**Product:** a basic power strip for server racks. It stands upright beside the equipment and uses no rack units.

**Who needs it and why**
- Data-room installers who feed many small loads from one 10 A circuit.
- They need plain distribution. The circuit is protected upstream, so no switch, meter or breaker is wanted.

**What it must do**
- Feed 15 IEC 60320 C13 outlets from one C14 inlet with a detachable cord.
- Carry 10 A in all at 230 V. Any one outlet may take the full 10 A.
- Work at 0 to 45 °C in still, dry indoor air.

**Room and mass**
- At most 700 mm long, 50 mm wide and 60 mm deep, with mounting parts but without cords.
- At most 2.3 kg with its cord.

**Mounting**
- Two rack keyholes, 311 mm apart along the strip, in 2 mm sheet. They suit a 6.3 mm neck under a 12 mm head.
- Each mounting point takes 100 N along the strip.
- It lifts off without tools.
- M4 threads near both ends of both sides, for the rack maker's loose brackets.

**Use and safety**
- A plug comes out with 10 to 50 N.
- An outlet stays in place under a 50 N pull and a 60 N push.
- A 12 mm test finger reaches nothing live, with the cord in or out.
- Bare live metal stays 3 mm from the case and from any screw that enters it.
- At most 0.1 ohm from the inlet's earth to the case and to every outlet's earth.
- Case edges that hands meet have a radius of at least 0.2 mm.

**Making it**
- 20,000 a year.
- We press sheet metal, mould plastics and assemble by hand. Pieces as long as this strip don't fit our tumbling drums.

**Design reasoning**

**What the brief comes down to**

Fifteen outlets must fit in 700 mm, and the whole 10 A may leave through the last one. The hard loads come from hands: 50 N out and 60 N in at an outlet, and 100 N along the strip at one mounting point. The strip's own weight is only about 20 N (2.0 kg x 9.81).

**1. One row, with the outlets' long sides across the case**

- Two rows side by side lose either way. Across the case, two 30.6 mm plug grooves already exceed 50 mm. Turned lengthwise, two 22 mm grooves and their walls need 47.6 mm, and the case's bends add 2.5 mm at each side.
- Turning the outlets lengthwise adds 8.6 mm to each. With the same spaces between groups, the strip grows from 610 to about 739 mm, past the limit.
- So the outlets stand across the case at a 23.6 mm pitch. The case is 610 x 44 x 44 mm.

**2. Five blocks of three outlets**

- Fifteen single outlets would need 45 separate contacts and as many wire connections. A three-way block lets one metal piece serve three outlets, so a strip needs 15 contact pieces with 30 joints.
- The blocks sit at a 101.6 mm pitch, which leaves steel across the face between windows.

**3. A case that opens at the back**

- The blocks enter from the front and are wired from behind. A closed tube would bar access to the joints.
- A flat back plate would need fixings along its long seams. A tray whose sides reach 25 mm into the front channel needs only one M3 screw at each end.
- Both pieces are 1.5 mm DC01 steel, powder coated. They weigh about 1.5 kg by area, so 2 mm sheet would add 0.5 kg and bring the strip to 2.5 kg, over the limit.
- The tray has 0.5 mm play at each side, for bend scatter and paint. Six dimples 0.45 mm high take it up once coated. Its end flanges stop on the channel's face.

**4. Copper along the strip, bronze only at the pins**

- A bronze strip running the whole length would save joints. Even with a folded section of 5 mm², 498 mm of it has about 11 milliohm (0.11 x 0.498 / 5), or 1.1 W per pole at 10 A.
- A 1.8 mm copper wire has 3.4 milliohm and loses 0.34 W. Its current density is 10 / 2.54 = 3.9 A/mm².
- So each pole has one tinned copper bus wire behind all five blocks, joined to a short phosphor bronze rail in each. Forks at both ends of a rail are pinched over the wire, then soldered.
- The wires lie 33.5 mm behind the case's front, 7.7 mm clear of the nylon body when soldered.

**5. A contact that grips without jamming**

- Each pin enters between two leaves, 7 mm wide and 0.6 mm thick. They close to 0.64 mm, so a 2 mm pin spreads each by 0.68 mm.
- I estimate 9 N per leaf, still to be tested. Six leaves then hold a plug with 15 N at a friction coefficient of 0.27 and 24 N at 0.45.
- Strip of 0.8 mm would raise the force by (0.8/0.6)³ to 21 N, and the pull to 58 N at the higher friction. That breaks the 50 N limit.
- Stress where the leaf leaves the rail's rim is 9 x 12.1 / (7 x 0.6² / 6) = 260 MPa, a strain of 0.24%.
- The lips open to 2.4 mm, as wide as the slot before them, so a pin can't land on their ends.
- A nylon retainer clamps the rails against the body's floor, so plugging forces don't work on the solder.

**6. Holding a block in painted sheet**

- The flange takes the push. Six snap arms take the pull.
- Paint makes the sheet's thickness vary, so a plain hook would rattle. The arms have 30 degree faces that draw the flange onto the panel. Behind each slope, a small step leads to a flat land 2.3 mm from the flange, the final catch.
- The barbs stand out 2 mm, which makes the lands 0.66 mm wide. Barbs of 1.6 mm without the step would leave 0.26 mm, too little hold with live metal behind it.
- To snap in, an arm 1 mm thick bends 1.7 mm at 10.7 mm from its root. The strain is 1.5 x 1 x 1.7 / 10.7² = 2.2%, or nearer 3% as the barb stiffens part of the arm and paint narrows the window. Unfilled PA6 bears about 4% once; the flame-retardant grade is to be tested.
- The bent arm tilts the land's edge about 0.4 mm towards the flange. At 1.9 mm it still clears the coated sheet, some 1.8 mm at its thickest.
- Eight crush ribs fill the window's play. Cut corners in the window let a block in one way only, so every earth slot faces the inlet end.

**7. Earth and feed**

- The inlet's earth lead goes to a clinched M4 stud on the channel, under a nut of its own. Two more leads, under a second nut, go to the earth bus wire and to the cover's stud. Toothed washers bear on masked, bare steel.
- The inlet's face mirrors an outlet's, so the line and neutral feeds cross on the way to their bus wires.

**8. Hanging and lifting off**

- Two headed pegs screw into clinch nuts in the cover. Their 3 mm necks leave 1 mm play on the rack's 2 mm sheet.
- With the sheet against the head, 100 N acts 3.4 mm above the nut's first thread. The peg's thread root sees 100 x 3.4 / 3.04 = 112 MPa.
- Weight keeps the necks in the slots. A latch would hold better, but would add a part to release at every swap.

**How the pieces are made**

- Channel: pierced and wiped to a U in a progressive die. The window edges lie 5.4 mm from the case's sides, too close for a press brake. Rim, corner and bracket-hole edges are coined to 0.25 mm radius in the die, as the piece can't be tumbled. The ends are folded afterwards.
- Cover: the same route, but its rims aren't coined, as they lie inside the channel. Tapped collars give the end screws 2.8 mm of thread.
- Outlet bodies and retainers: moulded in flame-retardant PA6. The body needs draft, pockets cored from behind, and slides for its arms.
- Rails: a progressive die and multi-slide, from ready-tinned strip. Inside bend radii are 1.2 mm at the leaves, twice the thickness, and 1.8 mm at the tags, which bend along the grain.
- Bus wires: straightened and cut from tinned coil.
- Pegs: cold headed in C10C steel, thread rolled and zinc plated.
- Bought: inlet, 1.98 m cord, studs, clinch nuts, plain nuts, screws, washers, terminals, splices and leads.

**Assembly**

1. Clinch studs and nuts into the sheet pieces; coat them with threads, earth points and the inlet's seat masked.
2. Drop three rails into each body and snap the retainer on.
3. Snap the blocks and the inlet into the channel.
4. Stack washers, ring terminals and nuts on the studs.
5. Crimp the splices on the bus wires, lay the wires in the forks, pinch and solder. Push the receptacles on the inlet's tabs.
6. Press the cover to its stop, 0.3 mm past flush, and drive the end screws, which draw it level. Fit the pegs on their washers with thread lock.
7. Test continuity, polarity, earth bond and insulation; plug in the cord.

**Check against the brief**

- Outlets and inlet: met, 15 C13 and one C14.
- Size: met. 610 x 44 mm, and 54.3 mm deep from outlet flanges to peg heads, within 700 x 50 x 60 mm.
- Mass: met, 2.0 kg with cord, of 2.3 kg allowed.
- 10 A at 230 V and 45 °C: the inlet and cord are rated 10 A, 250 V, and the bus wires are sized for 10 A; insulation and temperature rise, also with all 10 A through one outlet's bronze rail, to be tested.
- Keyholes and tool-free removal: met when hung on the pegs, 311 mm apart with 6.3 mm necks and 12 mm heads. Fitted brackets must be unscrewed first.
- 100 N at a mounting point: not shown. The peg's 112 MPa leaves out its tightening preload, and the sum of both has to be set against the yield of headed C10C; the clinch nut in its sheet and the cover's end screws are to be tested.
- Bracket threads: met, four M4 clinch nuts.
- Plug pull of 10 to 50 N: 15 to 24 N estimated; to be tested.
- Outlet under 50 N pull: to be tested. The slopes alone hold an estimated 16 to 24 N. Beyond that the block can lift about 0.6 mm before the lands catch. Whether that still counts as in place is a question to the buyer, not yet answered; if it doesn't, the barbs must catch without lift. If one outlet's two arms take all 50 N, each land bears 25 / (7 x 0.66) = 5.4 MPa; the arm's bending under this off-centre load has still to be worked out.
- Outlet under 60 N push: the flange bears on the panel all round; the retainer's catches are to be tested.
- Test finger: met. Outlet slots are 5.3 x 2.7 mm. The cord's connector covers the inlet's pins when in, and they are dead when it is out. Its own contacts, live even then, lie behind 5 x 2.5 mm slots.
- Live metal 3 mm from case and screws: not shown. As drawn it is 3.4 mm at the nearest, from the last live tag to the line of a bracket screw, but the cover's 0.4 mm end play and the rail's play in its retainer can use up the margin. The bracket nuts and their holes must move towards the ends.
- Earth path of 0.1 ohm: the bus wire takes 3.4 milliohm; the joints are to be tested.
- 20,000 a year by hand: open. The time for 30 x 20,000 = 600,000 soldered forks has to be worked out.
- Edges: 0.25 mm on the rim, corner and bracket-hole edges, to be checked on the first pieces. Missed at the small bend reliefs in the corners of both pieces, which aren't coined. The dies must coin these edges as well before the ends are folded, which adds a stage to the cover's die. How to coin round so small a notch without spoiling the bends beside it has to be worked out.

Two weak spots remain open. Only friction holds a plug, and an upward knock can lift the strip off its keyholes. I have to ask the buyer whether either needs a latch that opens without tools.

I have yet to put the coining of the bend reliefs and the move of the bracket nuts and their holes into the model below. I won't release the strip until it has both.

design.py (build123d, millimetres) builds the pieces and their assembly, and ends with product, the parts list, where each made piece names the folder of its shop programs. Its other words: bodies: what moves as one, the first standing still; joins: how the copies of a body hold; joints: a tree, each at 0 in the pose drawn; holds_by: the pair that keeps a setting, or hand, or load; flexible: thin and springy; stops: copies that meet at the end of a range; cables: drawn only; order: each copy with the way it comes from, and how far; show: about six seconds of the product at work; set: formed after fitting; comes_out: pulls right out; yearly: how many are made in a year; spec: the ratings, loads, sizes and flows of such a product; tools: tool points with their payload.

FILE: design.py
"""Basic zero U rack PDU, 10 A: one C14 inlet and five blocks of three C13 outlets in a folded steel case."""
from math import cos, radians, sin, sqrt, tan

from build123d import *


# Case
LENGTH, WIDTH, DEPTH = 610, 44, 44
SHEET, BEND_R = 1.5, 1
FOLD = SHEET + BEND_R
SEAM = 0.3  # between an end and the sides
EDGE_BREAK = 0.25  # radius on the cut edges of the channel's rim, corners and bracket holes, which a hand meets
COVER_PLAY, COVER_END_PLAY = 0.5, 0.4
COVER_L, COVER_W = LENGTH - 2 * (SHEET + COVER_END_PLAY), WIDTH - 2 * (SHEET + COVER_PLAY)
COVER_SIDE, COVER_END = 25, DEPTH - SHEET - 0.5  # flange heights: the ends reach down to the channel's face, as the cover's stop
DIMPLES, DIMPLE_Z, DIMPLE_D, DIMPLE_H = (-250, 0, 250), 19, 4, COVER_PLAY - 0.05  # coated, they are tight between the channel's sides
SCREW_Y, SCREW_D, SCREW_HEAD, SCREW_HEAD_H, SCREW_L = 35.5, 3, 5.5, 1.65, 6  # ISO 7046 M3, one in each end
SCREW_SINK, SCREW_HOLE = 6.3, 4.1  # its countersink leaves a land in the sheet
BRACKET_X, BRACKET_Y, BRACKET_HOLE = LENGTH / 2 - 19.5, 27.5, 5  # for the M4 screws of rack brackets
COLLAR_H = 1.3  # tapped collars for the screws
CLINCH_HOLE, CLINCH_D, CLINCH_H = 5.4, 7.9, 2  # M4 clinch nuts

# Places along the case, from its middle
INLET_X, STUD_X = 32.5 - LENGTH / 2, 60 - LENGTH / 2
COVER_STUD_X = 13 - LENGTH / 2
BLOCK_PITCH, OUTLET_PITCH = 101.6, 23.6
BLOCKS = [145.5 - LENGTH / 2 + i * BLOCK_PITCH for i in range(5)]
OUTLETS = [-OUTLET_PITCH, 0, OUTLET_PITCH]

# IEC 60320 C13 and C14 faces; outlines are (along the case, across it, cut corner, round corner)
BOSS, BOSS_H = (15.8, 23, 4.6, 3), 18
RECESS, RECESS_H = (16.3, 24.25, 4.6, 2.5), 16.5
GROOVE = (22, 30.6, 6.2, 4)  # takes the shroud of a sheet E plug
PIN_W, PIN_T, PIN_L, EARTH_LEAD = 4, 2, 12, 3
POLE_PITCH, EARTH_OFF = 7, 4
POLES = [(EARTH_OFF / 2, POLE_PITCH), (-EARTH_OFF / 2, 0), (EARTH_OFF / 2, -POLE_PITCH)]  # an outlet's line, earth, neutral

# Outlet body: the flange's back is z = 0, plugs come from +z
DRAFT, ROOT_R, EDGE_R, CORE_BLEND = 0.5, 0.4, 0.3, 2.5
NIP = 0.04  # how far a face that presses is drawn into its seat
FLANGE_L, FLANGE_W, FLANGE_T = 74, 35, 4
SLOT_L, SLOT_W = 5.3, 2.7
CUP_WALL, CORE_WALL, FACE_T, FLOOR_T, PARTITION = 1, 1.5, 1.6, 1.4, 1.2
SHELL_L, SHELL_W = 2 * OUTLET_PITCH + GROOVE[0] + 2 * CUP_WALL, GROOVE[1] + 2 * CUP_WALL
GROOVE_Z = FLANGE_T - BOSS_H
FLOOR_Z = GROOVE_Z - FLOOR_T
ARM_X, ARM_W, ARM_ROOT, SLIT, BARB = 1, 7, 13, 1.2, 2  # snap arms
BARB_SLOPE, BARB_CLIMB, BARB_LAND = 30, 0.6, SHEET + 0.8  # the slope draws the flange onto the panel; past a step, the land clears the thickest coated sheet while the arm is still bent
BOX_L, BOX_W, BOX_WALL, BOX_Z = 68.6, 21.8, 1.1, FLOOR_Z - 9.5  # the room for the rails, inside
RIB_Z = FLOOR_Z - 5.6
CORING_AT, CORING_D = (-10.4, 14.6), 3.2  # hollows behind the flange's thick corners
WINDOW_L, WINDOW_W = SHELL_L + 0.8, SHELL_W + 0.6  # with room for the coat
WINDOW_KEY, KEY_R = 3.5, 2.5  # the window's cut corners stop the shell's full ones: a block goes in one way only
CRUSH_R, CRUSH_L, CRUSH_X, CRUSH_Y = 0.7, 8, (-28.2, 31), 8  # crush ribs on the shell's sides and ends fill the window

# Retainer: it stands off the ribs, so that its catches clamp the rails against the body's floor
RETAINER_T, RETAINER_PLAY, RIDGE_W, TAG_SLOT, TAG_PLAY = 2, 0.2, 1.4, (2.2, 5.4), 0.3
RETAINER_Z = RIB_Z - RETAINER_PLAY - RETAINER_T
CATCH_W, CATCH_H, LUG_W = 4, 0.8, 7.4

# Bus wire, 2.5 mm2 like the leads: it runs 3 behind the path of a bracket screw, and is soldered over 7 from the nylon
BUS_D, BUS_L, BUS_Y, BUS_X = 1.8, 498, 33.5, BLOCKS[0] - 55

# Contact rail: the web's back is z = 0
STRIP, STRIP_R, WEB, RIM = 0.6, 1.2, 2, 0.6
LEAF_W, LEAF_L, LEAN, LIP = 7, 12.5, 8.5, 1.3  # the leaves close to 0.6, 7.4 behind the outlet's face; each presses a pin with about 9 N
FLARE = LEAN + 30  # the lips open as wide as the slot before them, so a pin can't land on their ends
RAIL_Z = FLOOR_Z + NIP - (STRIP + STRIP_R) * (1 + sin(radians(LEAN))) - RIM * cos(radians(LEAN))  # the rims bear on the body's floor
CHANNEL = OUTLET_PITCH + LEAF_W / 2  # half length
RELIEF, TAG_ROOT, TAG_R, TAG_W, TAG_L = 0.6, 1.1, 1.8, 4.8, BUS_Y + RAIL_Z
TAG_BEND = CHANNEL + RELIEF + TAG_ROOT
TAG_X = TAG_BEND + TAG_R + STRIP / 2
FORK, PRONG_L, LEAD_IN, PINCH = BUS_D + 0.1, 3, 0.6, 0.75  # a fork's prongs are pinched shut over the bus wire before it is soldered
PRONG = [(FORK / 2, 0), (FORK / 2, PRONG_L - LEAD_IN), (FORK / 2 + LEAD_IN, PRONG_L), (TAG_W / 2, PRONG_L), (TAG_W / 2, 0)]

# Mounting pegs for the keyholes of a rack's zero U channel
PEG_PITCH, PEG_HEAD, PEG_HEAD_H, PEG_NECK, PEG_NECK_H = 311, 12, 2.5, 6.3, 3  # the neck suits a slot for 1/4 inch
PEG_THREAD, PEG_THREAD_L, PEG_KEY, PEG_KEY_H = 4, 6, 3, 2.5
PEG_WASHER_D, PEG_WASHER_T = 9, 0.8  # ISO 7089 M4, a seat for the neck over the clinch nut's hole

# Inlet, earth stud and cord
INLET_FLANGE, INLET_T = (24, 31), 3
INLET_WINDOW, INLET_BEHIND, INLET_PLAY, INLET_SNAP = (20, 27.5), 16, 0.2, SHEET + 0.1
INLET_FLOOR = INLET_T - RECESS_H
TAB_W, TAB_T, TAB_L = 6.3, 0.8, 8  # push-on tabs to IEC 61210
CLIP, CRIMP_Y, CRIMP_D, CRIMP_BORE = (7.6, 2.2, 10), 27, 4, 2.4  # flag receptacles and splices
JACKET_D, FLAG_L, SPLICE_L, SPLICE_JACKET_L = 5.6, 13, 14, 26  # their insulation
STUD_D, STUD_HEAD, STUD_PROUD = 4, 5.9, 0.15
STUD_RIBS, STUD_L = 4.1, 15
EYE, WASHER_D, WASHER_T, NUT_AF, NUT_H = 4.3, 8, 0.5, 7, 3.2  # M4 toothed washers and nut
RING_D, RING_T, RING_NECK, BARREL, BARREL_L, SLEEVE_D, SLEEVE_L = 8.5, 0.8, 7.8, 4, 4.8, 4.9, 10.5  # ring terminal
RING_Z, FAN = SHEET + WASHER_T, 25  # two more rings lie on the first nut of the channel's stud, one to each side
NUT_Z = RING_Z + RING_T + WASHER_T
BOND_Z = NUT_Z + NUT_H
GRIP_Z = INLET_FLOOR + BOSS_H
GRIP = [(0, 17, 24), (9, 16, 23), (18, 18, 24), (27, 15, 18)]  # height, along, across
BOOT_L, BOOT_D, CORD_D = 17, (13, 10), 6.5
SOCKET, SOCKET_Z = (5.4, 3, 13), INLET_FLOOR + 4  # the connector's contacts

UP = (Align.CENTER, Align.CENTER, Align.MIN)
DOWN = (Align.CENTER, Align.CENTER, Align.MAX)


def keyed(along, across, cut, radius, grow=0):
    """An IEC 60320 outline, its two cut corners on the earth side."""
    with BuildSketch() as outline:
        Rectangle(along + 2 * grow, across + 2 * grow)
        chamfer(outline.vertices().group_by(Axis.X)[0], cut + grow * (2 - sqrt(2)))
        fillet(outline.vertices().group_by(Axis.X)[-1], radius + grow)
    return outline.sketch


def folded_u(width, height):
    with BuildSketch() as section:
        with Locations((0, height)):
            RectangleRounded(width, 2 * height, FOLD)
            RectangleRounded(width - 2 * SHEET, 2 * (height - SHEET), BEND_R, mode=Mode.SUBTRACT)
        Rectangle(width, height, align=(Align.CENTER, Align.MIN), mode=Mode.INTERSECT)
    return section.sketch


def tray(length, width, side, end):
    """Sheet folded up on four edges; the ends stand between the sides."""
    with BuildPart() as folded:
        with BuildSketch(Plane.YZ):
            add(folded_u(width, side))
        extrude(amount=length / 2 - FOLD, both=True)
        with BuildSketch(Plane.XZ):
            add(folded_u(length, end))
        extrude(amount=width / 2 - FOLD, both=True)
        with Locations((0, 0, FOLD)):
            with GridLocations(0, width - SHEET, 1, 2):
                Box(length, SHEET, side - FOLD, align=UP)
            with GridLocations(length - SHEET, 0, 2, 1):
                Box(SHEET, width - 2 * (SHEET + SEAM), end - FOLD, align=UP)
    return folded.part


def windows():
    with BuildSketch() as cuts:
        with Locations(*[(x, 0) for x in BLOCKS]):
            add(keyed(WINDOW_L, WINDOW_W, WINDOW_KEY, BEND_R))
        with Locations((INLET_X, 0)):
            RectangleRounded(*INLET_WINDOW, BEND_R)  # for an IEC 60320 C14 snap-in inlet; its rim is masked, to stay 1.5 thick
    return cuts.sketch


def make_front_channel():
    with BuildPart() as channel:
        add(tray(LENGTH, WIDTH, DEPTH, DEPTH))
        fillet(channel.edges().filter_by_position(Axis.Z, FOLD + SHEET, DEPTH), EDGE_BREAK)
        extrude(windows(), amount=SHEET, dir=(0, 0, 1), mode=Mode.SUBTRACT)
        with Locations((STUD_X, 0)):
            Hole(STUD_D / 2)  # plain and square-edged, for a self-clinching stud
        with Locations(*[Location((s * LENGTH / 2, 0, SCREW_Y), (0, s * 90, 0)) for s in (-1, 1)]):
            CounterSinkHole(SCREW_HOLE / 2, SCREW_SINK / 2, SHEET, 90)
        with BuildSketch(Plane.XZ):
            with Locations((-BRACKET_X, BRACKET_Y), (BRACKET_X, BRACKET_Y)):
                Circle(BRACKET_HOLE / 2)
        extrude(amount=WIDTH, both=True, mode=Mode.SUBTRACT)
        holes = channel.edges().filter_by(GeomType.CIRCLE).group_by(Axis.Y)  # the outermost are the bracket holes' rims
        fillet([*holes[0], *holes[-1]], EDGE_BREAK)
    return channel.part


def make_rear_cover():
    with BuildPart() as cover:
        add(tray(COVER_L, COVER_W, COVER_SIDE, COVER_END))
        with GridLocations(PEG_PITCH, 0, 2, 1):
            Hole(CLINCH_HOLE / 2)
        with Locations((COVER_STUD_X, 0)):
            Hole(STUD_D / 2)
        with Locations(*[Location((x, s * COVER_W / 2, DIMPLE_Z), (-s * 90, 0, 0)) for x in DIMPLES for s in (-1, 1)]):
            Cone(DIMPLE_D / 2 + DIMPLE_H, DIMPLE_D / 2, DIMPLE_H, align=UP)
            with Locations((0, 0, -SHEET)):
                Cone(DIMPLE_D / 2 + DIMPLE_H, DIMPLE_D / 2, DIMPLE_H, align=UP, mode=Mode.SUBTRACT)
        with BuildSketch(Plane.XZ):
            with Locations((-BRACKET_X, DEPTH - BRACKET_Y), (BRACKET_X, DEPTH - BRACKET_Y)):
                Circle(CLINCH_HOLE / 2)
        extrude(amount=WIDTH, both=True, mode=Mode.SUBTRACT)
        with Locations(*[Location((s * COVER_L / 2, 0, DEPTH - SCREW_Y), (0, s * 90, 0)) for s in (-1, 1)]):
            Cylinder((SCREW_D + SHEET) / 2, SHEET + COLLAR_H, align=DOWN)
            Hole(SCREW_D / 2, SHEET + COLLAR_H)
    return cover.part


def drafted(sketch, start, end, angle=DRAFT):
    """The sketch at the height start, extruded to the height end and narrowing on the way."""
    prisms = []
    for face in sketch.faces():
        with BuildPart() as prism:
            extrude(Pos(Z=start) * face, amount=end - start, dir=(0, 0, 1))
            draft(prism.faces().filter_by(Plane.XY, reverse=True), Plane((0, 0, start), z_dir=(0, 0, end - start)), angle)
        prisms.append(prism.solid())
    return Compound(prisms)


def rounded(length, width, radius):
    with BuildSketch() as outline:
        RectangleRounded(length, width, radius)
    return outline.sketch


def at_outlets(sketch):
    with BuildSketch() as row:
        with Locations(*[(x, 0) for x in OUTLETS]):
            add(sketch)
    return row.sketch


def grooves():
    with BuildPart() as cuts:
        add(drafted(at_outlets(keyed(*GROOVE)), FLANGE_T, GROOVE_Z))
        fillet(cuts.edges().group_by(Axis.Z)[0], ROOT_R)
    return cuts.part


def pockets():
    """Three pockets in each core, one for each pair of leaves."""
    with BuildSketch() as hollow:
        add(keyed(*BOSS, grow=-CORE_WALL))
        with GridLocations(0, POLE_PITCH, 1, 2):
            Rectangle(BOSS[0], PARTITION, mode=Mode.SUBTRACT)
    return drafted(at_outlets(hollow.sketch), FLOOR_Z, FLANGE_T - FACE_T)


def rail_room():
    return drafted(rounded(BOX_L, BOX_W, 0.6), BOX_Z, FLOOR_Z)


def catch_windows(reach):
    with BuildPart() as cuts:
        with Locations(*[(x, 0, RETAINER_Z + NIP) for x in OUTLETS]):
            Box(CATCH_W + 2 * RETAINER_PLAY, 2 * reach, RETAINER_T + 2 * RETAINER_PLAY, align=UP)
    return cuts.part


def make_outlet_body():
    inside, crest, slope = (SHELL_W - CUP_WALL) / 2, SHELL_W / 2 + BARB, tan(radians(BARB_SLOPE))
    tip, land = (WINDOW_W - SHELL_W) / 2 * slope - SHEET, WINDOW_W / 2 + BARB_CLIMB / slope
    with BuildSketch() as core:  # IEC 60320 C13
        add(keyed(*BOSS))
        fillet([corner for group in core.vertices().group_by(Axis.X)[:2] for corner in group], CORE_BLEND)
    with BuildSketch() as cups:
        add(at_outlets(keyed(*GROOVE, grow=CUP_WALL)))
        Rectangle(SHELL_L, BOX_W + 2 * BOX_WALL + 0.6)
        with Locations((OUTLET_PITCH, 0)):
            RectangleRounded(SHELL_L / 2 - OUTLET_PITCH, SHELL_W, KEY_R, align=(Align.MIN, Align.CENTER))
    with BuildSketch() as crush:
        with Locations(*[(x, WINDOW_W / 2 + NIP - CRUSH_R) for x in CRUSH_X], *[(s * (WINDOW_L / 2 + NIP - CRUSH_R), CRUSH_Y) for s in (-1, 1)]):
            Circle(CRUSH_R)
        mirror(about=Plane.XZ)
    with BuildSketch() as coring:
        with Locations(CORING_AT):
            Circle(CORING_D / 2)
        mirror(about=Plane.XZ)
    with BuildSketch() as ribs:  # between the poles
        with GridLocations(0, POLE_PITCH, 1, 2):
            Rectangle(BOX_L + BOX_WALL, PARTITION)
    with BuildSketch() as slots:
        with Locations(*POLES):
            Rectangle(SLOT_L, SLOT_W)
    with BuildSketch() as slits:  # they free the lugs that hold the retainer
        with GridLocations(LUG_W + SLIT, 0, 2, 1):
            Rectangle(SLIT + 0.2, FLANGE_W)
    with BuildPart() as body:
        add(drafted(rounded(FLANGE_L, FLANGE_W, 0.8), 0, FLANGE_T, 1))
        add(drafted(at_outlets(coring.sketch), 0, FLANGE_T - FACE_T, 3), mode=Mode.SUBTRACT)
        add(drafted(cups.sketch, 0, FLOOR_Z))
        add(drafted(crush.sketch, 0, -CRUSH_L, 2))
        add(drafted(rounded(BOX_L + 2 * BOX_WALL, BOX_W + 2 * BOX_WALL, BOX_WALL), FLOOR_Z, BOX_Z))
        add(rail_room(), mode=Mode.SUBTRACT)
        add(drafted(at_outlets(slits.sketch), BOX_Z, FLOOR_Z), mode=Mode.SUBTRACT)
        add(catch_windows(SHELL_W / 2), mode=Mode.SUBTRACT)
        add(drafted(ribs.sketch, FLOOR_Z, RIB_Z))
        with Locations(*[(x + ARM_X, 0, 0) for x in OUTLETS]):  # slits that free the snap arms
            Box(ARM_W, FLANGE_W, -tip, align=DOWN, mode=Mode.SUBTRACT)
            with GridLocations(ARM_W + SLIT, 0, 2, 1):
                Box(SLIT, FLANGE_W, ARM_ROOT, align=DOWN, mode=Mode.SUBTRACT)
        with BuildSketch(*[Plane.YZ.offset(x + ARM_X) for x in OUTLETS]):  # barbs
            Polygon((inside, 2 - ARM_ROOT), (crest, -BARB_LAND - 0.6), (crest, -BARB_LAND), (land, -BARB_LAND), (land, -SHEET - BARB_CLIMB), (SHELL_W / 2, tip), (inside, tip), align=None)
            mirror(about=Plane.YZ)
        extrude(amount=ARM_W / 2, both=True)
        add(grooves(), mode=Mode.SUBTRACT)
        add(drafted(at_outlets(core.sketch), GROOVE_Z, FLANGE_T))
        fillet(body.edges().group_by(Axis.Z)[-1], EDGE_R)
        feet = [wire for floor in body.faces().filter_by_position(Axis.Z, GROOVE_Z - 0.01, GROOVE_Z + 0.01) for wire in floor.inner_wires()]
        fillet([edge for wire in feet for edge in wire.edges()], ROOT_R)
        add(pockets(), mode=Mode.SUBTRACT)
        add(drafted(at_outlets(slots.sketch), FLANGE_T, FLANGE_T - FACE_T, 5), mode=Mode.SUBTRACT)
    return body.part


def make_retainer():
    edge = BOX_W / 2 - RETAINER_PLAY
    with BuildSketch() as ridges:  # they back the rails
        with Locations(*POLES):
            SlotOverall(2 * TAG_BEND - RELIEF, RIDGE_W)
    with BuildSketch() as slots:  # their inner faces place the tags
        with Locations(*POLES), GridLocations(2 * (TAG_X - TAG_PLAY) - STRIP + TAG_SLOT[0], 0, 2, 1):
            Rectangle(*TAG_SLOT)
    with BuildPart() as retainer:
        add(drafted(rounded(BOX_L - 2 * RETAINER_PLAY, 2 * edge, 0.6), 0, RETAINER_T, 1))
        with BuildSketch(*[Plane.YZ.offset(x) for x in OUTLETS]):  # catches
            Polygon((edge - 0.2, 0), (edge + CATCH_H, 0), (edge + CATCH_H, 0.5), (edge - 0.2, RETAINER_T), align=None)
            mirror(about=Plane.YZ)
        extrude(amount=CATCH_W / 2, both=True)
        add(drafted(ridges.sketch, RETAINER_T, RAIL_Z + NIP - RETAINER_Z, 1))
        plate = retainer.faces().filter_by(Plane.XY).sort_by(Axis.Z)[1]
        fillet([edge for wire in plate.inner_wires() for edge in wire.edges()], ROOT_R)
        add(drafted(slots.sketch, RETAINER_T, 0, 3), mode=Mode.SUBTRACT)
    return retainer.part


def rail_section(leaf):
    """The rail across its length: with the leaves, or only the low rim between them."""
    mid = STRIP_R + STRIP / 2
    with BuildSketch() as section:
        with BuildLine():
            web = Line((0, STRIP / 2), (WEB / 2, STRIP / 2))
            root = JernArc(web @ 1, web % 1, mid, 90 + LEAN)
            arm = PolarLine(root @ 1, LEAF_L if leaf else RIM, 90 + LEAN)
            if leaf:
                throat = JernArc(arm @ 1, arm % 1, mid, -FLARE)
                PolarLine(throat @ 1, LIP, 90 + LEAN - FLARE)
        trace(line_width=STRIP)
        mirror(about=Plane.YZ)
    return section.sketch


def make_contact_rail(pinch=PINCH):
    with BuildPart() as rail:
        with BuildSketch(Plane.YZ):
            add(rail_section(False))
        extrude(amount=CHANNEL, both=True)
        with BuildSketch(*[Plane.YZ.offset(x) for x in OUTLETS]):
            add(rail_section(True))
        extrude(amount=LEAF_W / 2, both=True)
        Box(2 * TAG_BEND, WEB, STRIP, align=UP)
        with BuildSketch(Plane.XZ):  # a solder tag at each end
            with BuildLine():
                FilletPolyline((CHANNEL + RELIEF, STRIP / 2), (TAG_X, STRIP / 2), (TAG_X, -TAG_L), radius=TAG_R + STRIP / 2)
            trace(line_width=STRIP)
            mirror(about=Plane.YZ)
        extrude(amount=TAG_W / 2, both=True)
        with Locations((0, 0, -TAG_L)):  # forks for the bus wire
            Cylinder(FORK / 2, 2 * (TAG_X + STRIP), rotation=(0, 90, 0), mode=Mode.SUBTRACT)
        with BuildSketch(Plane.YZ.offset(-TAG_X), Plane.YZ.offset(TAG_X)):
            Polygon(*[(y - pinch * z / PRONG_L, -TAG_L - z) for y, z in PRONG], align=None)
            mirror(about=Plane.YZ)
        extrude(amount=STRIP / 2, both=True)
    return rail.part


def make_bus_wire():
    with BuildPart() as wire:
        with BuildSketch(Plane.YZ):
            Circle(BUS_D / 2)
        extrude(amount=BUS_L)
    return wire.part


def make_mounting_peg():
    top = PEG_NECK_H + PEG_HEAD_H
    with BuildPart() as peg:
        Cylinder(PEG_THREAD / 2, PEG_THREAD_L, align=DOWN)
        Cylinder(PEG_NECK / 2, PEG_NECK_H, align=UP)
        with Locations((0, 0, PEG_NECK_H)):
            Cylinder(PEG_HEAD / 2, PEG_HEAD_H, align=UP)
        rims = peg.edges().filter_by(GeomType.CIRCLE)
        fillet(rims.filter_by_position(Axis.Z, PEG_NECK_H, top), 0.4)
        chamfer(peg.edges().sort_by(Axis.Z)[0], 0.4)
        with BuildSketch(Plane.XY.offset(top)):
            RegularPolygon(PEG_KEY / 2, 6, major_radius=False)
        extrude(amount=-PEG_KEY_H, mode=Mode.SUBTRACT)
    return peg.part


def make_peg_washer():
    with BuildPart() as washer:
        Cylinder(PEG_WASHER_D / 2, PEG_WASHER_T, align=UP)
        Hole(EYE / 2)
    return washer.part

def make_inlet():
    along, across = (size - 2 * INLET_PLAY for size in INLET_WINDOW)
    with BuildPart() as inlet:
        with BuildSketch():
            RectangleRounded(*INLET_FLANGE, 1)
        extrude(amount=INLET_T)
        fillet(inlet.edges().group_by(Axis.Z)[-1], 0.4)
        with BuildSketch():
            RectangleRounded(along, across, 2)
        extrude(amount=-INLET_BEHIND)
        with BuildSketch(Plane.YZ):  # snaps
            Polygon((across / 2 - 0.3, -SHEET - 7), (INLET_WINDOW[1] / 2 + 1, -INLET_SNAP), (across / 2 - 0.3, -INLET_SNAP), align=None)
            mirror(about=Plane.YZ)
        extrude(amount=4, both=True)
        with BuildSketch(Plane.XY.offset(INLET_T)):
            add(keyed(*RECESS))
        extrude(amount=-RECESS_H, mode=Mode.SUBTRACT)
        with BuildSketch(Plane.XY.offset(INLET_T)):  # the mouth is round in all four corners
            RectangleRounded(RECESS[0], RECESS[1], RECESS[3])
        extrude(amount=-1.2, mode=Mode.SUBTRACT)
        with Locations(*POLES):
            Box(PIN_W, PIN_T, INLET_BEHIND, align=DOWN, mode=Mode.SUBTRACT)
    return inlet.part

def make_inlet_pin(length=PIN_L):
    with BuildPart() as pin:
        with Locations((0, 0, -INLET_BEHIND)):
            Box(PIN_W, PIN_T, INLET_BEHIND + INLET_FLOOR + length, align=UP)
            Box(TAB_W, TAB_T, TAB_L, align=DOWN)
        chamfer(pin.edges().group_by(Axis.Z)[-1], 0.6)
    return pin.part


def make_tab_receptacle():
    with BuildPart() as receptacle:
        with Locations((0, 0, -INLET_BEHIND - STRIP)):
            Box(*CLIP, align=DOWN)
            Box(TAB_W, TAB_T - 0.3, TAB_L, align=DOWN, mode=Mode.SUBTRACT)  # the tab spreads its curls
        with Locations((0, 0, -CRIMP_Y)):
            Cylinder(CRIMP_D / 2, CLIP[0], rotation=(0, 90, 0))
            Cylinder(CRIMP_BORE / 2, CLIP[0], rotation=(0, 90, 0), mode=Mode.SUBTRACT)
    return receptacle.part


def make_receptacle_housing():
    wall = (JACKET_D - CRIMP_D) / 2
    with BuildPart() as housing:
        with Locations((0, 0, -INLET_BEHIND - STRIP)):
            Box(CLIP[0] + 2 * wall, CLIP[1] + 2 * wall, CLIP[2], align=DOWN)
        with BuildSketch(Plane.YZ.offset(FLAG_L)), Locations((0, -CRIMP_Y)):
            Circle(JACKET_D / 2)
        extrude(amount=-FLAG_L - CLIP[0] / 2 - wall)
        with BuildSketch(Plane.YZ.offset(FLAG_L)), Locations((0, -CRIMP_Y)):
            Circle(CRIMP_D / 2)
        extrude(amount=-FLAG_L - CLIP[0] / 2, mode=Mode.SUBTRACT)
        with Locations((0, 0, -INLET_BEHIND - STRIP)):
            Box(*CLIP, align=DOWN, mode=Mode.SUBTRACT)
    return housing.part


def tube(outside, bore, length):
    with BuildPart() as piece:
        with BuildSketch(Plane.YZ):
            Circle(outside / 2)
            Circle(bore / 2, mode=Mode.SUBTRACT)
        extrude(amount=length / 2, both=True)
    return piece.part


def make_splice():  # as crimped
    return tube(CRIMP_D, BUS_D, SPLICE_L)


def make_splice_sleeve():
    return tube(JACKET_D, CRIMP_D, SPLICE_JACKET_L)


def make_cord_connector():  # IEC 60320 C13, moulded on its cord
    boot_z = GRIP_Z + GRIP[-1][0]
    with BuildPart() as connector:
        with BuildSketch(Plane.XY.offset(INLET_FLOOR)):
            add(keyed(*BOSS))
        extrude(amount=BOSS_H)
        chamfer(connector.edges().group_by(Axis.Z)[0], 0.6)
        for height, along, across in GRIP:
            with BuildSketch(Plane.XY.offset(GRIP_Z + height)):
                RectangleRounded(along, across, 3.5)
        loft(ruled=True)
        with Locations((0, 0, boot_z)):
            Cone(BOOT_D[0] / 2, BOOT_D[1] / 2, BOOT_L, align=UP)
        with BuildSketch(*[Plane.XY.offset(boot_z + z) for z in (3, 7, 11)]):  # grooves let the boot bend
            Circle(BOOT_D[0])
            Circle(BOOT_D[1] / 2 - 0.5, mode=Mode.SUBTRACT)
        extrude(amount=1.5, mode=Mode.SUBTRACT)
        with Locations(*POLES):
            with Locations((0, 0, INLET_FLOOR)):
                Box(PIN_W + 1, PIN_T + 0.5, SOCKET_Z - INLET_FLOOR, align=UP, mode=Mode.SUBTRACT)
            with Locations((0, 0, SOCKET_Z)):
                Box(*SOCKET, align=UP, mode=Mode.SUBTRACT)
    return connector.part


def make_cord_contact():
    with BuildPart() as contact:
        with Locations((0, 0, SOCKET_Z)):
            Box(*SOCKET, align=UP)
            Box(SOCKET[0], PIN_T - 0.08, SOCKET[2] - STRIP, align=UP, mode=Mode.SUBTRACT)
    return contact.part


def make_case_screw():
    with BuildPart() as screw:
        Cylinder(SCREW_HEAD / 2, SCREW_HEAD_H, align=DOWN)
        chamfer(screw.edges().sort_by(Axis.Z)[0], (SCREW_HEAD - SCREW_D) / 2)
        Cylinder(SCREW_D / 2, SCREW_L, align=DOWN)
        with BuildSketch(Plane.XZ, Plane.YZ):  # cross recess
            Polygon((-1.6, 0), (-0.4, -1.8), (0.4, -1.8), (1.6, 0), align=None)
        extrude(amount=0.35, both=True, mode=Mode.SUBTRACT)
    return screw.part


def make_clinch_nut():
    with BuildPart() as nut:
        Cylinder(CLINCH_D / 2, CLINCH_H, align=UP)
        Cylinder(CLINCH_HOLE / 2, 0.9, align=DOWN)
        Hole(PEG_THREAD / 2)
    return nut.part


def make_earth_stud():
    with BuildPart() as stud:
        Cylinder(STUD_HEAD / 2, STUD_PROUD, align=UP)
        Cylinder(STUD_RIBS / 2, SHEET, align=DOWN)
        Cylinder(STUD_D / 2, STUD_L, align=DOWN)
    return stud.part


def make_toothed_washer():
    with BuildPart() as washer:
        with BuildSketch():
            Circle(WASHER_D / 2)
            Circle(EYE / 2, mode=Mode.SUBTRACT)
            with PolarLocations(WASHER_D / 2, 8):
                Rectangle(2, 1, mode=Mode.SUBTRACT)
        extrude(amount=WASHER_T)
    return washer.part


def make_earth_ring_terminal():
    with BuildPart() as terminal:
        with BuildSketch():
            Circle(RING_D / 2)
            Rectangle(RING_NECK - 0.2, 3.4, align=(Align.MIN, Align.CENTER))
            Circle(EYE / 2, mode=Mode.SUBTRACT)
        extrude(amount=RING_T)
        with BuildSketch(Plane.YZ.offset(RING_NECK - RING_T)):
            with Locations((0, BARREL / 2)):
                Circle(BARREL / 2)
                Circle(BARREL / 2 - RING_T, mode=Mode.SUBTRACT)
        extrude(amount=BARREL_L)
    return terminal.part


def make_terminal_sleeve():
    with BuildPart() as sleeve:
        with BuildSketch(Plane.YZ.offset(RING_NECK)):
            with Locations((0, BARREL / 2)):
                Circle(SLEEVE_D / 2)
                Circle(BARREL / 2 + 0.03, mode=Mode.SUBTRACT)
        extrude(amount=SLEEVE_L)
    return sleeve.part


def make_earth_nut():
    with BuildPart() as nut:
        with BuildSketch():
            RegularPolygon(NUT_AF / 2, 6, major_radius=False)
            Circle(STUD_D / 2, mode=Mode.SUBTRACT)
        extrude(amount=NUT_H)
    return nut.part


MID = WIDTH / 2


def outward(x, y=0, up=0):
    """A place whose z points to the viewer."""
    return Location((x, y, MID + up), (90, 0, 0))


def inward(x, y=0):
    return Location((x, y, MID), (-90, 0, 0))


if __name__ == "__main__":
    body, rail, retainer, bus, peg = make_outlet_body(), make_contact_rail(), make_retainer(), make_bus_wire(), make_mounting_peg()
    screw, nut, washer, peg_washer = make_case_screw(), make_clinch_nut(), make_toothed_washer(), make_peg_washer()
    pin, contact = make_inlet_pin(), make_cord_contact()
    receptacle, housing, splice, jacket = make_tab_receptacle(), make_receptacle_housing(), make_splice(), make_splice_sleeve()
    stud, ring, sleeve, earth_nut = make_earth_stud(), make_earth_ring_terminal(), make_terminal_sleeve(), make_earth_nut()
    pegs = (-PEG_PITCH / 2, PEG_PITCH / 2)
    studs = (inward(STUD_X), outward(COVER_STUD_X, DEPTH))  # on the channel and on the cover
    bond = studs[0] * Pos(Z=BOND_Z)
    rings = [*[at * Pos(Z=RING_Z) for at in studs], bond * Rot(Z=FAN), bond * Pos(Z=RING_T) * Rot(Z=-FAN)]
    assembly = Compound(children=[
        inward(0) * make_front_channel(),  # Front channel-1
        outward(0, DEPTH) * make_rear_cover(),  # Rear cover-1
        *[outward(x) * body for x in BLOCKS],  # Outlet body
        *[outward(x + dx, -RAIL_Z, up) * rail for x in BLOCKS for dx, up in POLES],  # Contact rail
        *[outward(x, -RETAINER_Z) * retainer for x in BLOCKS],  # Retainer
        *[outward(BUS_X, BUS_Y, up) * bus for _, up in POLES],  # Bus wire
        outward(INLET_X) * make_inlet(),  # Inlet-1
        *[outward(INLET_X + dx, 0, up) * pin for dx, up in POLES[::2]],  # Inlet pin
        outward(INLET_X + POLES[1][0]) * make_inlet_pin(PIN_L + EARTH_LEAD),  # Inlet earth pin-1
        outward(INLET_X) * make_cord_connector(),  # Cord connector-1
        *[outward(INLET_X + dx, 0, up) * contact for dx, up in POLES],  # Cord contact
        *[outward(INLET_X + dx, 0, up) * receptacle for dx, up in POLES],  # Tab receptacle
        *[outward(INLET_X + dx, 0, up) * housing for dx, up in POLES],  # Receptacle housing
        *[outward(BUS_X, BUS_Y, up) * splice for _, up in POLES],  # Splice
        *[outward(BUS_X, BUS_Y, up) * jacket for _, up in POLES],  # Splice sleeve
        *[at * Rot(180, 0, 0) * stud for at in studs],  # Earth stud
        *[at * Pos(Z=z) * washer for at in studs for z in (SHEET, RING_Z + RING_T)],  # Toothed washer
        bond * Pos(Z=2 * RING_T) * washer,  # Toothed washer-5
        *[at * ring for at in rings],  # Earth ring terminal
        *[at * sleeve for at in rings],  # Terminal sleeve
        *[at * Pos(Z=NUT_Z) * earth_nut for at in studs],  # Earth nut
        bond * Pos(Z=2 * RING_T + WASHER_T) * earth_nut,  # Earth nut-3
        *[Location((s * LENGTH / 2, SCREW_Y, MID), (0, s * 90, 0)) * screw for s in (-1, 1)],  # Case screw
        *[Location((x, BRACKET_Y, MID + s * (COVER_W / 2 - SHEET)), (90 + s * 90, 0, 0)) * nut for s in (-1, 1) for x in (-BRACKET_X, BRACKET_X)],  # Bracket nut
        *[outward(x, DEPTH - SHEET) * nut for x in pegs],  # Peg nut
        *[inward(x, DEPTH) * peg_washer for x in pegs],  # Peg washer
        *[inward(x, DEPTH + PEG_WASHER_T) * peg for x in pegs],  # Mounting peg
    ])

FRONT, BACK, RIGHT, LEFT = [0, -1, 0], [0, 1, 0], [1, 0, 0], [-1, 0, 0]
INLET = "IEC appliance inlet C14, 10 A 250 V, snap-in, 1.5 mm panel, 6.3 mm tabs"
CORD = "mains cord 3 x 1 mm2, 1.98 m, with moulded-on IEC C13 connector and strain relief, 10 A 250 V"
RING = "crimp ring terminal M4, blue, 1.5-2.5 mm2"
FLAG = "fully insulated flag receptacle 6.3 x 0.8, blue, 1.5-2.5 mm2"
SPLICE = "nylon-insulated crimp butt splice for solid or stranded wire, blue, 1.5-2.5 mm2"
PAINT, PLASTIC = "#2f3637 paint", "#2d3234 plastic"
FEED_FROM, FEED_TO = INLET_X + (EARTH_OFF + CLIP[0]) / 2, BUS_X - SPLICE_L / 2  # the crimps' mouths
CROSS_X, TURN_X = FEED_FROM + 20, STUD_X + 30  # where line and neutral cross, and where the earth leads turn back


def copies(name, count, first=1):
    return [f"{name}-{i}" for i in range(first, first + count)]


def lug(n):
    return [f"Earth ring terminal-{n}", f"Terminal sleeve-{n}"]


def on_stud(side, *stack):
    return [{"put": names, "from": side, "travel": 50} for names in stack]


def into_ring(x, y, angle=0):
    """A lead's last two points: before the sleeve of a ring terminal, and in its barrel."""
    dx, dz = cos(radians(angle)), -sin(radians(angle))
    return [([x + r * dx, y, MID + r * dz], [-dx, 0, -dz]) for r in (RING_NECK + SLEEVE_L + 2, RING_NECK + 3)]


def out_of_ring(*place):
    return [(point, [-v for v in way]) for point, way in reversed(into_ring(*place))]


def lead(colour, *points):
    """A 2.5 mm2 insulated wire, crimped at both ends."""
    return {"d": 3.2, "finish": f"{colour} plastic", "through": [["case", *point] for point in points]}


product = {
    "name": "Basic zero U rack PDU, 10 A, 15 x C13",
    "yearly": 20000,
    "pieces": {
        "Front channel": {"folder": "front_channel", "material": "steel DC01", "finish": PAINT},
        "Rear cover": {"folder": "rear_cover", "material": "steel DC01", "finish": PAINT},
        "Outlet body": {"folder": "outlet_body", "material": "PA6 V0", "finish": PLASTIC},
        "Retainer": {"folder": "retainer", "material": "PA6 V0", "finish": PLASTIC},
        "Contact rail": {"folder": "contact_rail", "material": "phosphor bronze", "finish": "tin", "set": True},
        "Bus wire": {"folder": "bus_wire", "material": "copper", "finish": "tin"},  # wire and rail strip come ready tinned
        "Mounting peg": {"folder": "mounting_peg", "material": "cold-heading steel C10C", "finish": "zinc steel"},
        "Inlet": {"bought": INLET, "material": "PA6 V0", "finish": PLASTIC, "grams": 6},
        "Inlet pin": {"bought": INLET, "material": "brass", "finish": "nickel", "grams": 1.2},
        "Inlet earth pin": {"bought": INLET, "material": "brass", "finish": "nickel", "grams": 1.4},
        "Cord connector": {"bought": CORD, "material": "PVC", "finish": PLASTIC, "grams": 28},
        "Cord contact": {"bought": CORD, "material": "brass", "finish": "brass", "grams": 0.6, "flexible": True},
        "Tab receptacle": {"bought": FLAG, "material": "brass, tinned", "finish": "tin", "grams": 1.1, "flexible": True},
        "Receptacle housing": {"bought": FLAG, "material": "PA6 V0", "finish": "blue plastic", "grams": 0.4},
        "Splice": {"bought": SPLICE, "material": "copper, tinned", "finish": "tin", "grams": 1.2},
        "Splice sleeve": {"bought": SPLICE, "material": "PA6 V0", "finish": "blue plastic", "grams": 0.4},
        # only a stud's head takes the coat; its thread is bare
        "Earth stud": {"bought": "self-clinching flush-head stud M4x15", "material": "steel", "finish": PAINT, "grams": 1.5,
                       "threads": [{"male": True, "d": STUD_D, "pitch": 0.7, "from": [0, 0, -2], "to": [0, 0, -STUD_L]}]},
        "Toothed washer": {"bought": "toothed lock washer DIN 6797 A 4.3", "material": "spring steel", "finish": "zinc steel", "grams": 0.1},
        "Earth ring terminal": {"bought": RING, "material": "copper, tinned", "finish": "tin", "grams": 0.74},
        "Terminal sleeve": {"bought": RING, "material": "pvc", "finish": "blue plastic", "grams": 0.09},
        "Earth nut": {"bought": "ISO4032 M4"},
        "Case screw": {"bought": "countersunk cross-recess screw ISO 7046 M3x6, thread lock", "material": "steel", "finish": "blackened steel", "grams": 0.4,
                       "threads": [{"male": True, "d": SCREW_D, "pitch": 0.5, "from": [0, 0, -SCREW_HEAD_H], "to": [0, 0, -SCREW_L]}]},
        "Bracket nut": {"bought": "CLINCH M4"},
        "Peg nut": {"bought": "CLINCH M4"},
        "Peg washer": {"bought": "ISO7089 M4"},
    },
    "bodies": {"case": ["Front channel-1"], "cord": ["Cord connector-1", *copies("Cord contact", 3)]},
    "joins": [
        *[[block, "Front channel-1", "snap"] for block in copies("Outlet body", 5)],
        *[[f"Retainer-{i}", f"Outlet body-{i}", "snap"] for i in range(1, 6)],
        *[[f"Bus wire-{i % 3 + 1}", f"Contact rail-{i + 1}", "solder"] for i in range(15)],
        ["Inlet-1", "Front channel-1", "snap"],
        *[[f"Splice-{i}", f"Bus wire-{i}", "crimp"] for i in (1, 2, 3)],
        *[[f"Tab receptacle-{i}", pin, "clamp"] for i, pin in enumerate(("Inlet pin-1", "Inlet earth pin-1", "Inlet pin-2"), 1)],
        # studs and nuts are clinched: the sheet flows into a groove in their shanks
        ["Earth stud-1", "Front channel-1", "press"],
        ["Earth stud-2", "Rear cover-1", "press"],
        *[[nut, "Rear cover-1", "press"] for nut in copies("Bracket nut", 4) + copies("Peg nut", 2)],
    ],
    "joints": [{"name": "unplug", "type": "slide", "on": "case", "moves": "cord", "at": [INLET_X, 0, MID], "axis": FRONT, "range": [0, RECESS_H],
                "comes_out": True, "holds_by": ["Cord contact-2", "Inlet earth pin-1"]}],
    "stops": [{"joint": "unplug", "at": 0, "between": ["Cord connector-1", "Inlet-1"]}],
    "cables": [
        {"d": CORD_D, "finish": "black rubber", "through": [
            ["cord", [INLET_X, -GRIP_Z - GRIP[-1][0] - BOOT_L, MID], FRONT],
            ["case", [INLET_X - 15, -85, 7], [-0.55, -0.8, -0.2]],
            ["case", [INLET_X - 55, -120, CORD_D / 2], [-1, -0.1, 0]],
            ["case", [INLET_X - 96, -106, CORD_D / 2], [-0.8, 0.6, 0]]]},
        # the feeds to the bus wires: line and neutral cross, as an inlet is the mirror of an outlet
        lead("brown", ([FEED_FROM, CRIMP_Y, MID - POLE_PITCH], RIGHT), ([FEED_FROM + 9, CRIMP_Y, MID - POLE_PITCH], RIGHT), ([CROSS_X, BUS_Y + 1.5, MID], [1, 0.3, 1]),
             ([FEED_TO - 8, BUS_Y, MID + POLE_PITCH], RIGHT), ([FEED_TO, BUS_Y, MID + POLE_PITCH], RIGHT)),
        lead("blue", ([FEED_FROM, CRIMP_Y, MID + POLE_PITCH], RIGHT), ([FEED_FROM + 9, CRIMP_Y, MID + POLE_PITCH], RIGHT), ([CROSS_X, CRIMP_Y + 2.5, MID], [1, 0.4, -1]),
             ([FEED_TO - 8, BUS_Y, MID - POLE_PITCH], RIGHT), ([FEED_TO, BUS_Y, MID - POLE_PITCH], RIGHT)),
        # the inlet's earth goes by its own lead to the channel's stud, under a nut of its own
        lead("green", ([FEED_FROM - EARTH_OFF, CRIMP_Y, MID], RIGHT), ([FEED_FROM + 6, CRIMP_Y, MID], RIGHT), ([STUD_X, 19.5, MID], [1, -0.4, 0]),
             ([TURN_X - 7, 16, MID], [1, -0.1, 0]), ([TURN_X, 10, MID], FRONT), *into_ring(STUD_X, RING_Z + BARREL / 2)),
        # from that stud, one lead earths the bus wire
        lead("green", *out_of_ring(STUD_X, BOND_Z + BARREL / 2, FAN), ([TURN_X - 3, 15, 10], BACK), ([TURN_X - 12, 21, 13], [-1, 0.15, 0.5]),
             ([FEED_TO - 16, 27.5, 21], [-0.1, 1, 0.2]), ([FEED_TO - 8, BUS_Y, MID], RIGHT), ([FEED_TO, BUS_Y, MID], RIGHT)),
        # and one the cover: long enough to lay the cover aside, too short to reach a live tag
        lead("green", *out_of_ring(STUD_X, BOND_Z + RING_T + BARREL / 2, -FAN), ([TURN_X + 9, 16, 35], BACK), ([TURN_X - 1, 24, 36], [-1, 0.3, 0]),
             ([STUD_X - 8, 37, 33], [-1, 0.3, -0.5]), *into_ring(COVER_STUD_X, DEPTH - RING_Z - BARREL / 2)),
    ],
    "order": [
        {"put": ["Front channel-1"]},
        # studs and nuts are clinched in before the sheet is coated, with their threads masked
        {"put": ["Earth stud-1"], "from": FRONT, "travel": 20},
        *[step for i in range(1, 6) for step in (
            {"group": f"block {i}", "steps": [
                {"put": [f"Outlet body-{i}"]},
                {"put": copies("Contact rail", 3, 3 * i - 2), "from": BACK, "travel": 30},
                {"put": [f"Retainer-{i}"], "from": BACK, "travel": 25}]},
            {"put": [f"@block {i}"], "from": FRONT, "travel": 45})],
        {"put": ["Inlet-1", *copies("Inlet pin", 2), "Inlet earth pin-1"], "from": FRONT, "travel": 30},
        *on_stud(BACK, ["Toothed washer-1"], lug(1), ["Toothed washer-2"], ["Earth nut-1"], lug(3), lug(4), ["Toothed washer-5"], ["Earth nut-3"]),
        *[step for i in (1, 2, 3) for step in (
            {"group": f"bus {i}", "steps": [{"put": [f"Bus wire-{i}"]}, {"put": [f"Splice-{i}", f"Splice sleeve-{i}"], "from": LEFT, "travel": 20}]},
            {"put": [f"@bus {i}"], "from": BACK, "travel": 25},  # then its ten forks are pinched shut and soldered
            {"put": [f"Tab receptacle-{i}", f"Receptacle housing-{i}"], "from": BACK, "travel": 30})],
        {"group": "cover", "steps": [
            {"put": ["Rear cover-1"]},
            {"put": copies("Bracket nut", 2), "path": [[0, 0, 4], [0, -30, 0]]},
            {"put": copies("Bracket nut", 2, 3), "path": [[0, 0, -4], [0, -30, 0]]},
            {"put": copies("Peg nut", 2), "from": FRONT, "travel": 45},
            {"put": ["Earth stud-2"], "from": BACK, "travel": 20},
            *on_stud(FRONT, ["Toothed washer-3"], lug(2), ["Toothed washer-4"], ["Earth nut-2"])]},
        {"put": ["@cover"], "from": BACK, "travel": 45},
        {"put": ["Case screw-1"], "from": LEFT, "travel": 12},
        {"put": ["Case screw-2"], "from": RIGHT, "travel": 12},
        {"put": copies("Peg washer", 2), "from": BACK, "travel": 5},
        {"put": copies("Mounting peg", 2), "from": BACK, "travel": 12},  # with thread lock
        {"put": ["Cord connector-1", *copies("Cord contact", 3)], "from": FRONT, "travel": 35},
    ],
    "show": [{"move": {"unplug": RECESS_H}, "seconds": 3}, {"move": {"unplug": 0}, "seconds": 3}],
    "spec": {
        # grams include the whole cord; watts pass through. It has no fuse: its supply is protected upstream
        "size": [LENGTH, None, WIDTH], "grams": 2000, "volts": 230, "watts": 2300, "ip": 20, "celsius": [0, 45],
        "mates": [["Inlet-1", "C14"], ["Outlet body-1", "C13"], ["Cord connector-1", "C13"], ["Bracket nut-1", "M4"]],
        # it has no latch: its weight keeps the pegs in their keyholes, and it is lifted along its length before this pull
        "swap": {"pull": FRONT, "grip": "Front channel-1", "tools": False},
        # a rail's 10 A come in through its two tags, each with a neck of 1.2 mm2
        "amps": {"Bus wire-1": 10, "Bus wire-3": 10, "Contact rail-1": 10},
        # the cord's contacts are always live; the rest only while the cord is in, and its connector then covers the inlet's pins
        "live": {name: 230 for name in (*copies("Inlet pin", 2), *[f"{piece}-{i}" for piece in ("Cord contact", "Tab receptacle", "Splice", "Bus wire") for i in (1, 3)],
                                        *[f"Contact rail-{i}" for i in range(1, 16) if i % 3 != 2])},
        "loads": [{"on": "Outlet body-3", "newtons": 50, "way": FRONT}, {"on": "Outlet body-3", "newtons": 60, "way": BACK},
                  {"on": "Mounting peg-1", "newtons": 100, "way": RIGHT}],
    },
}
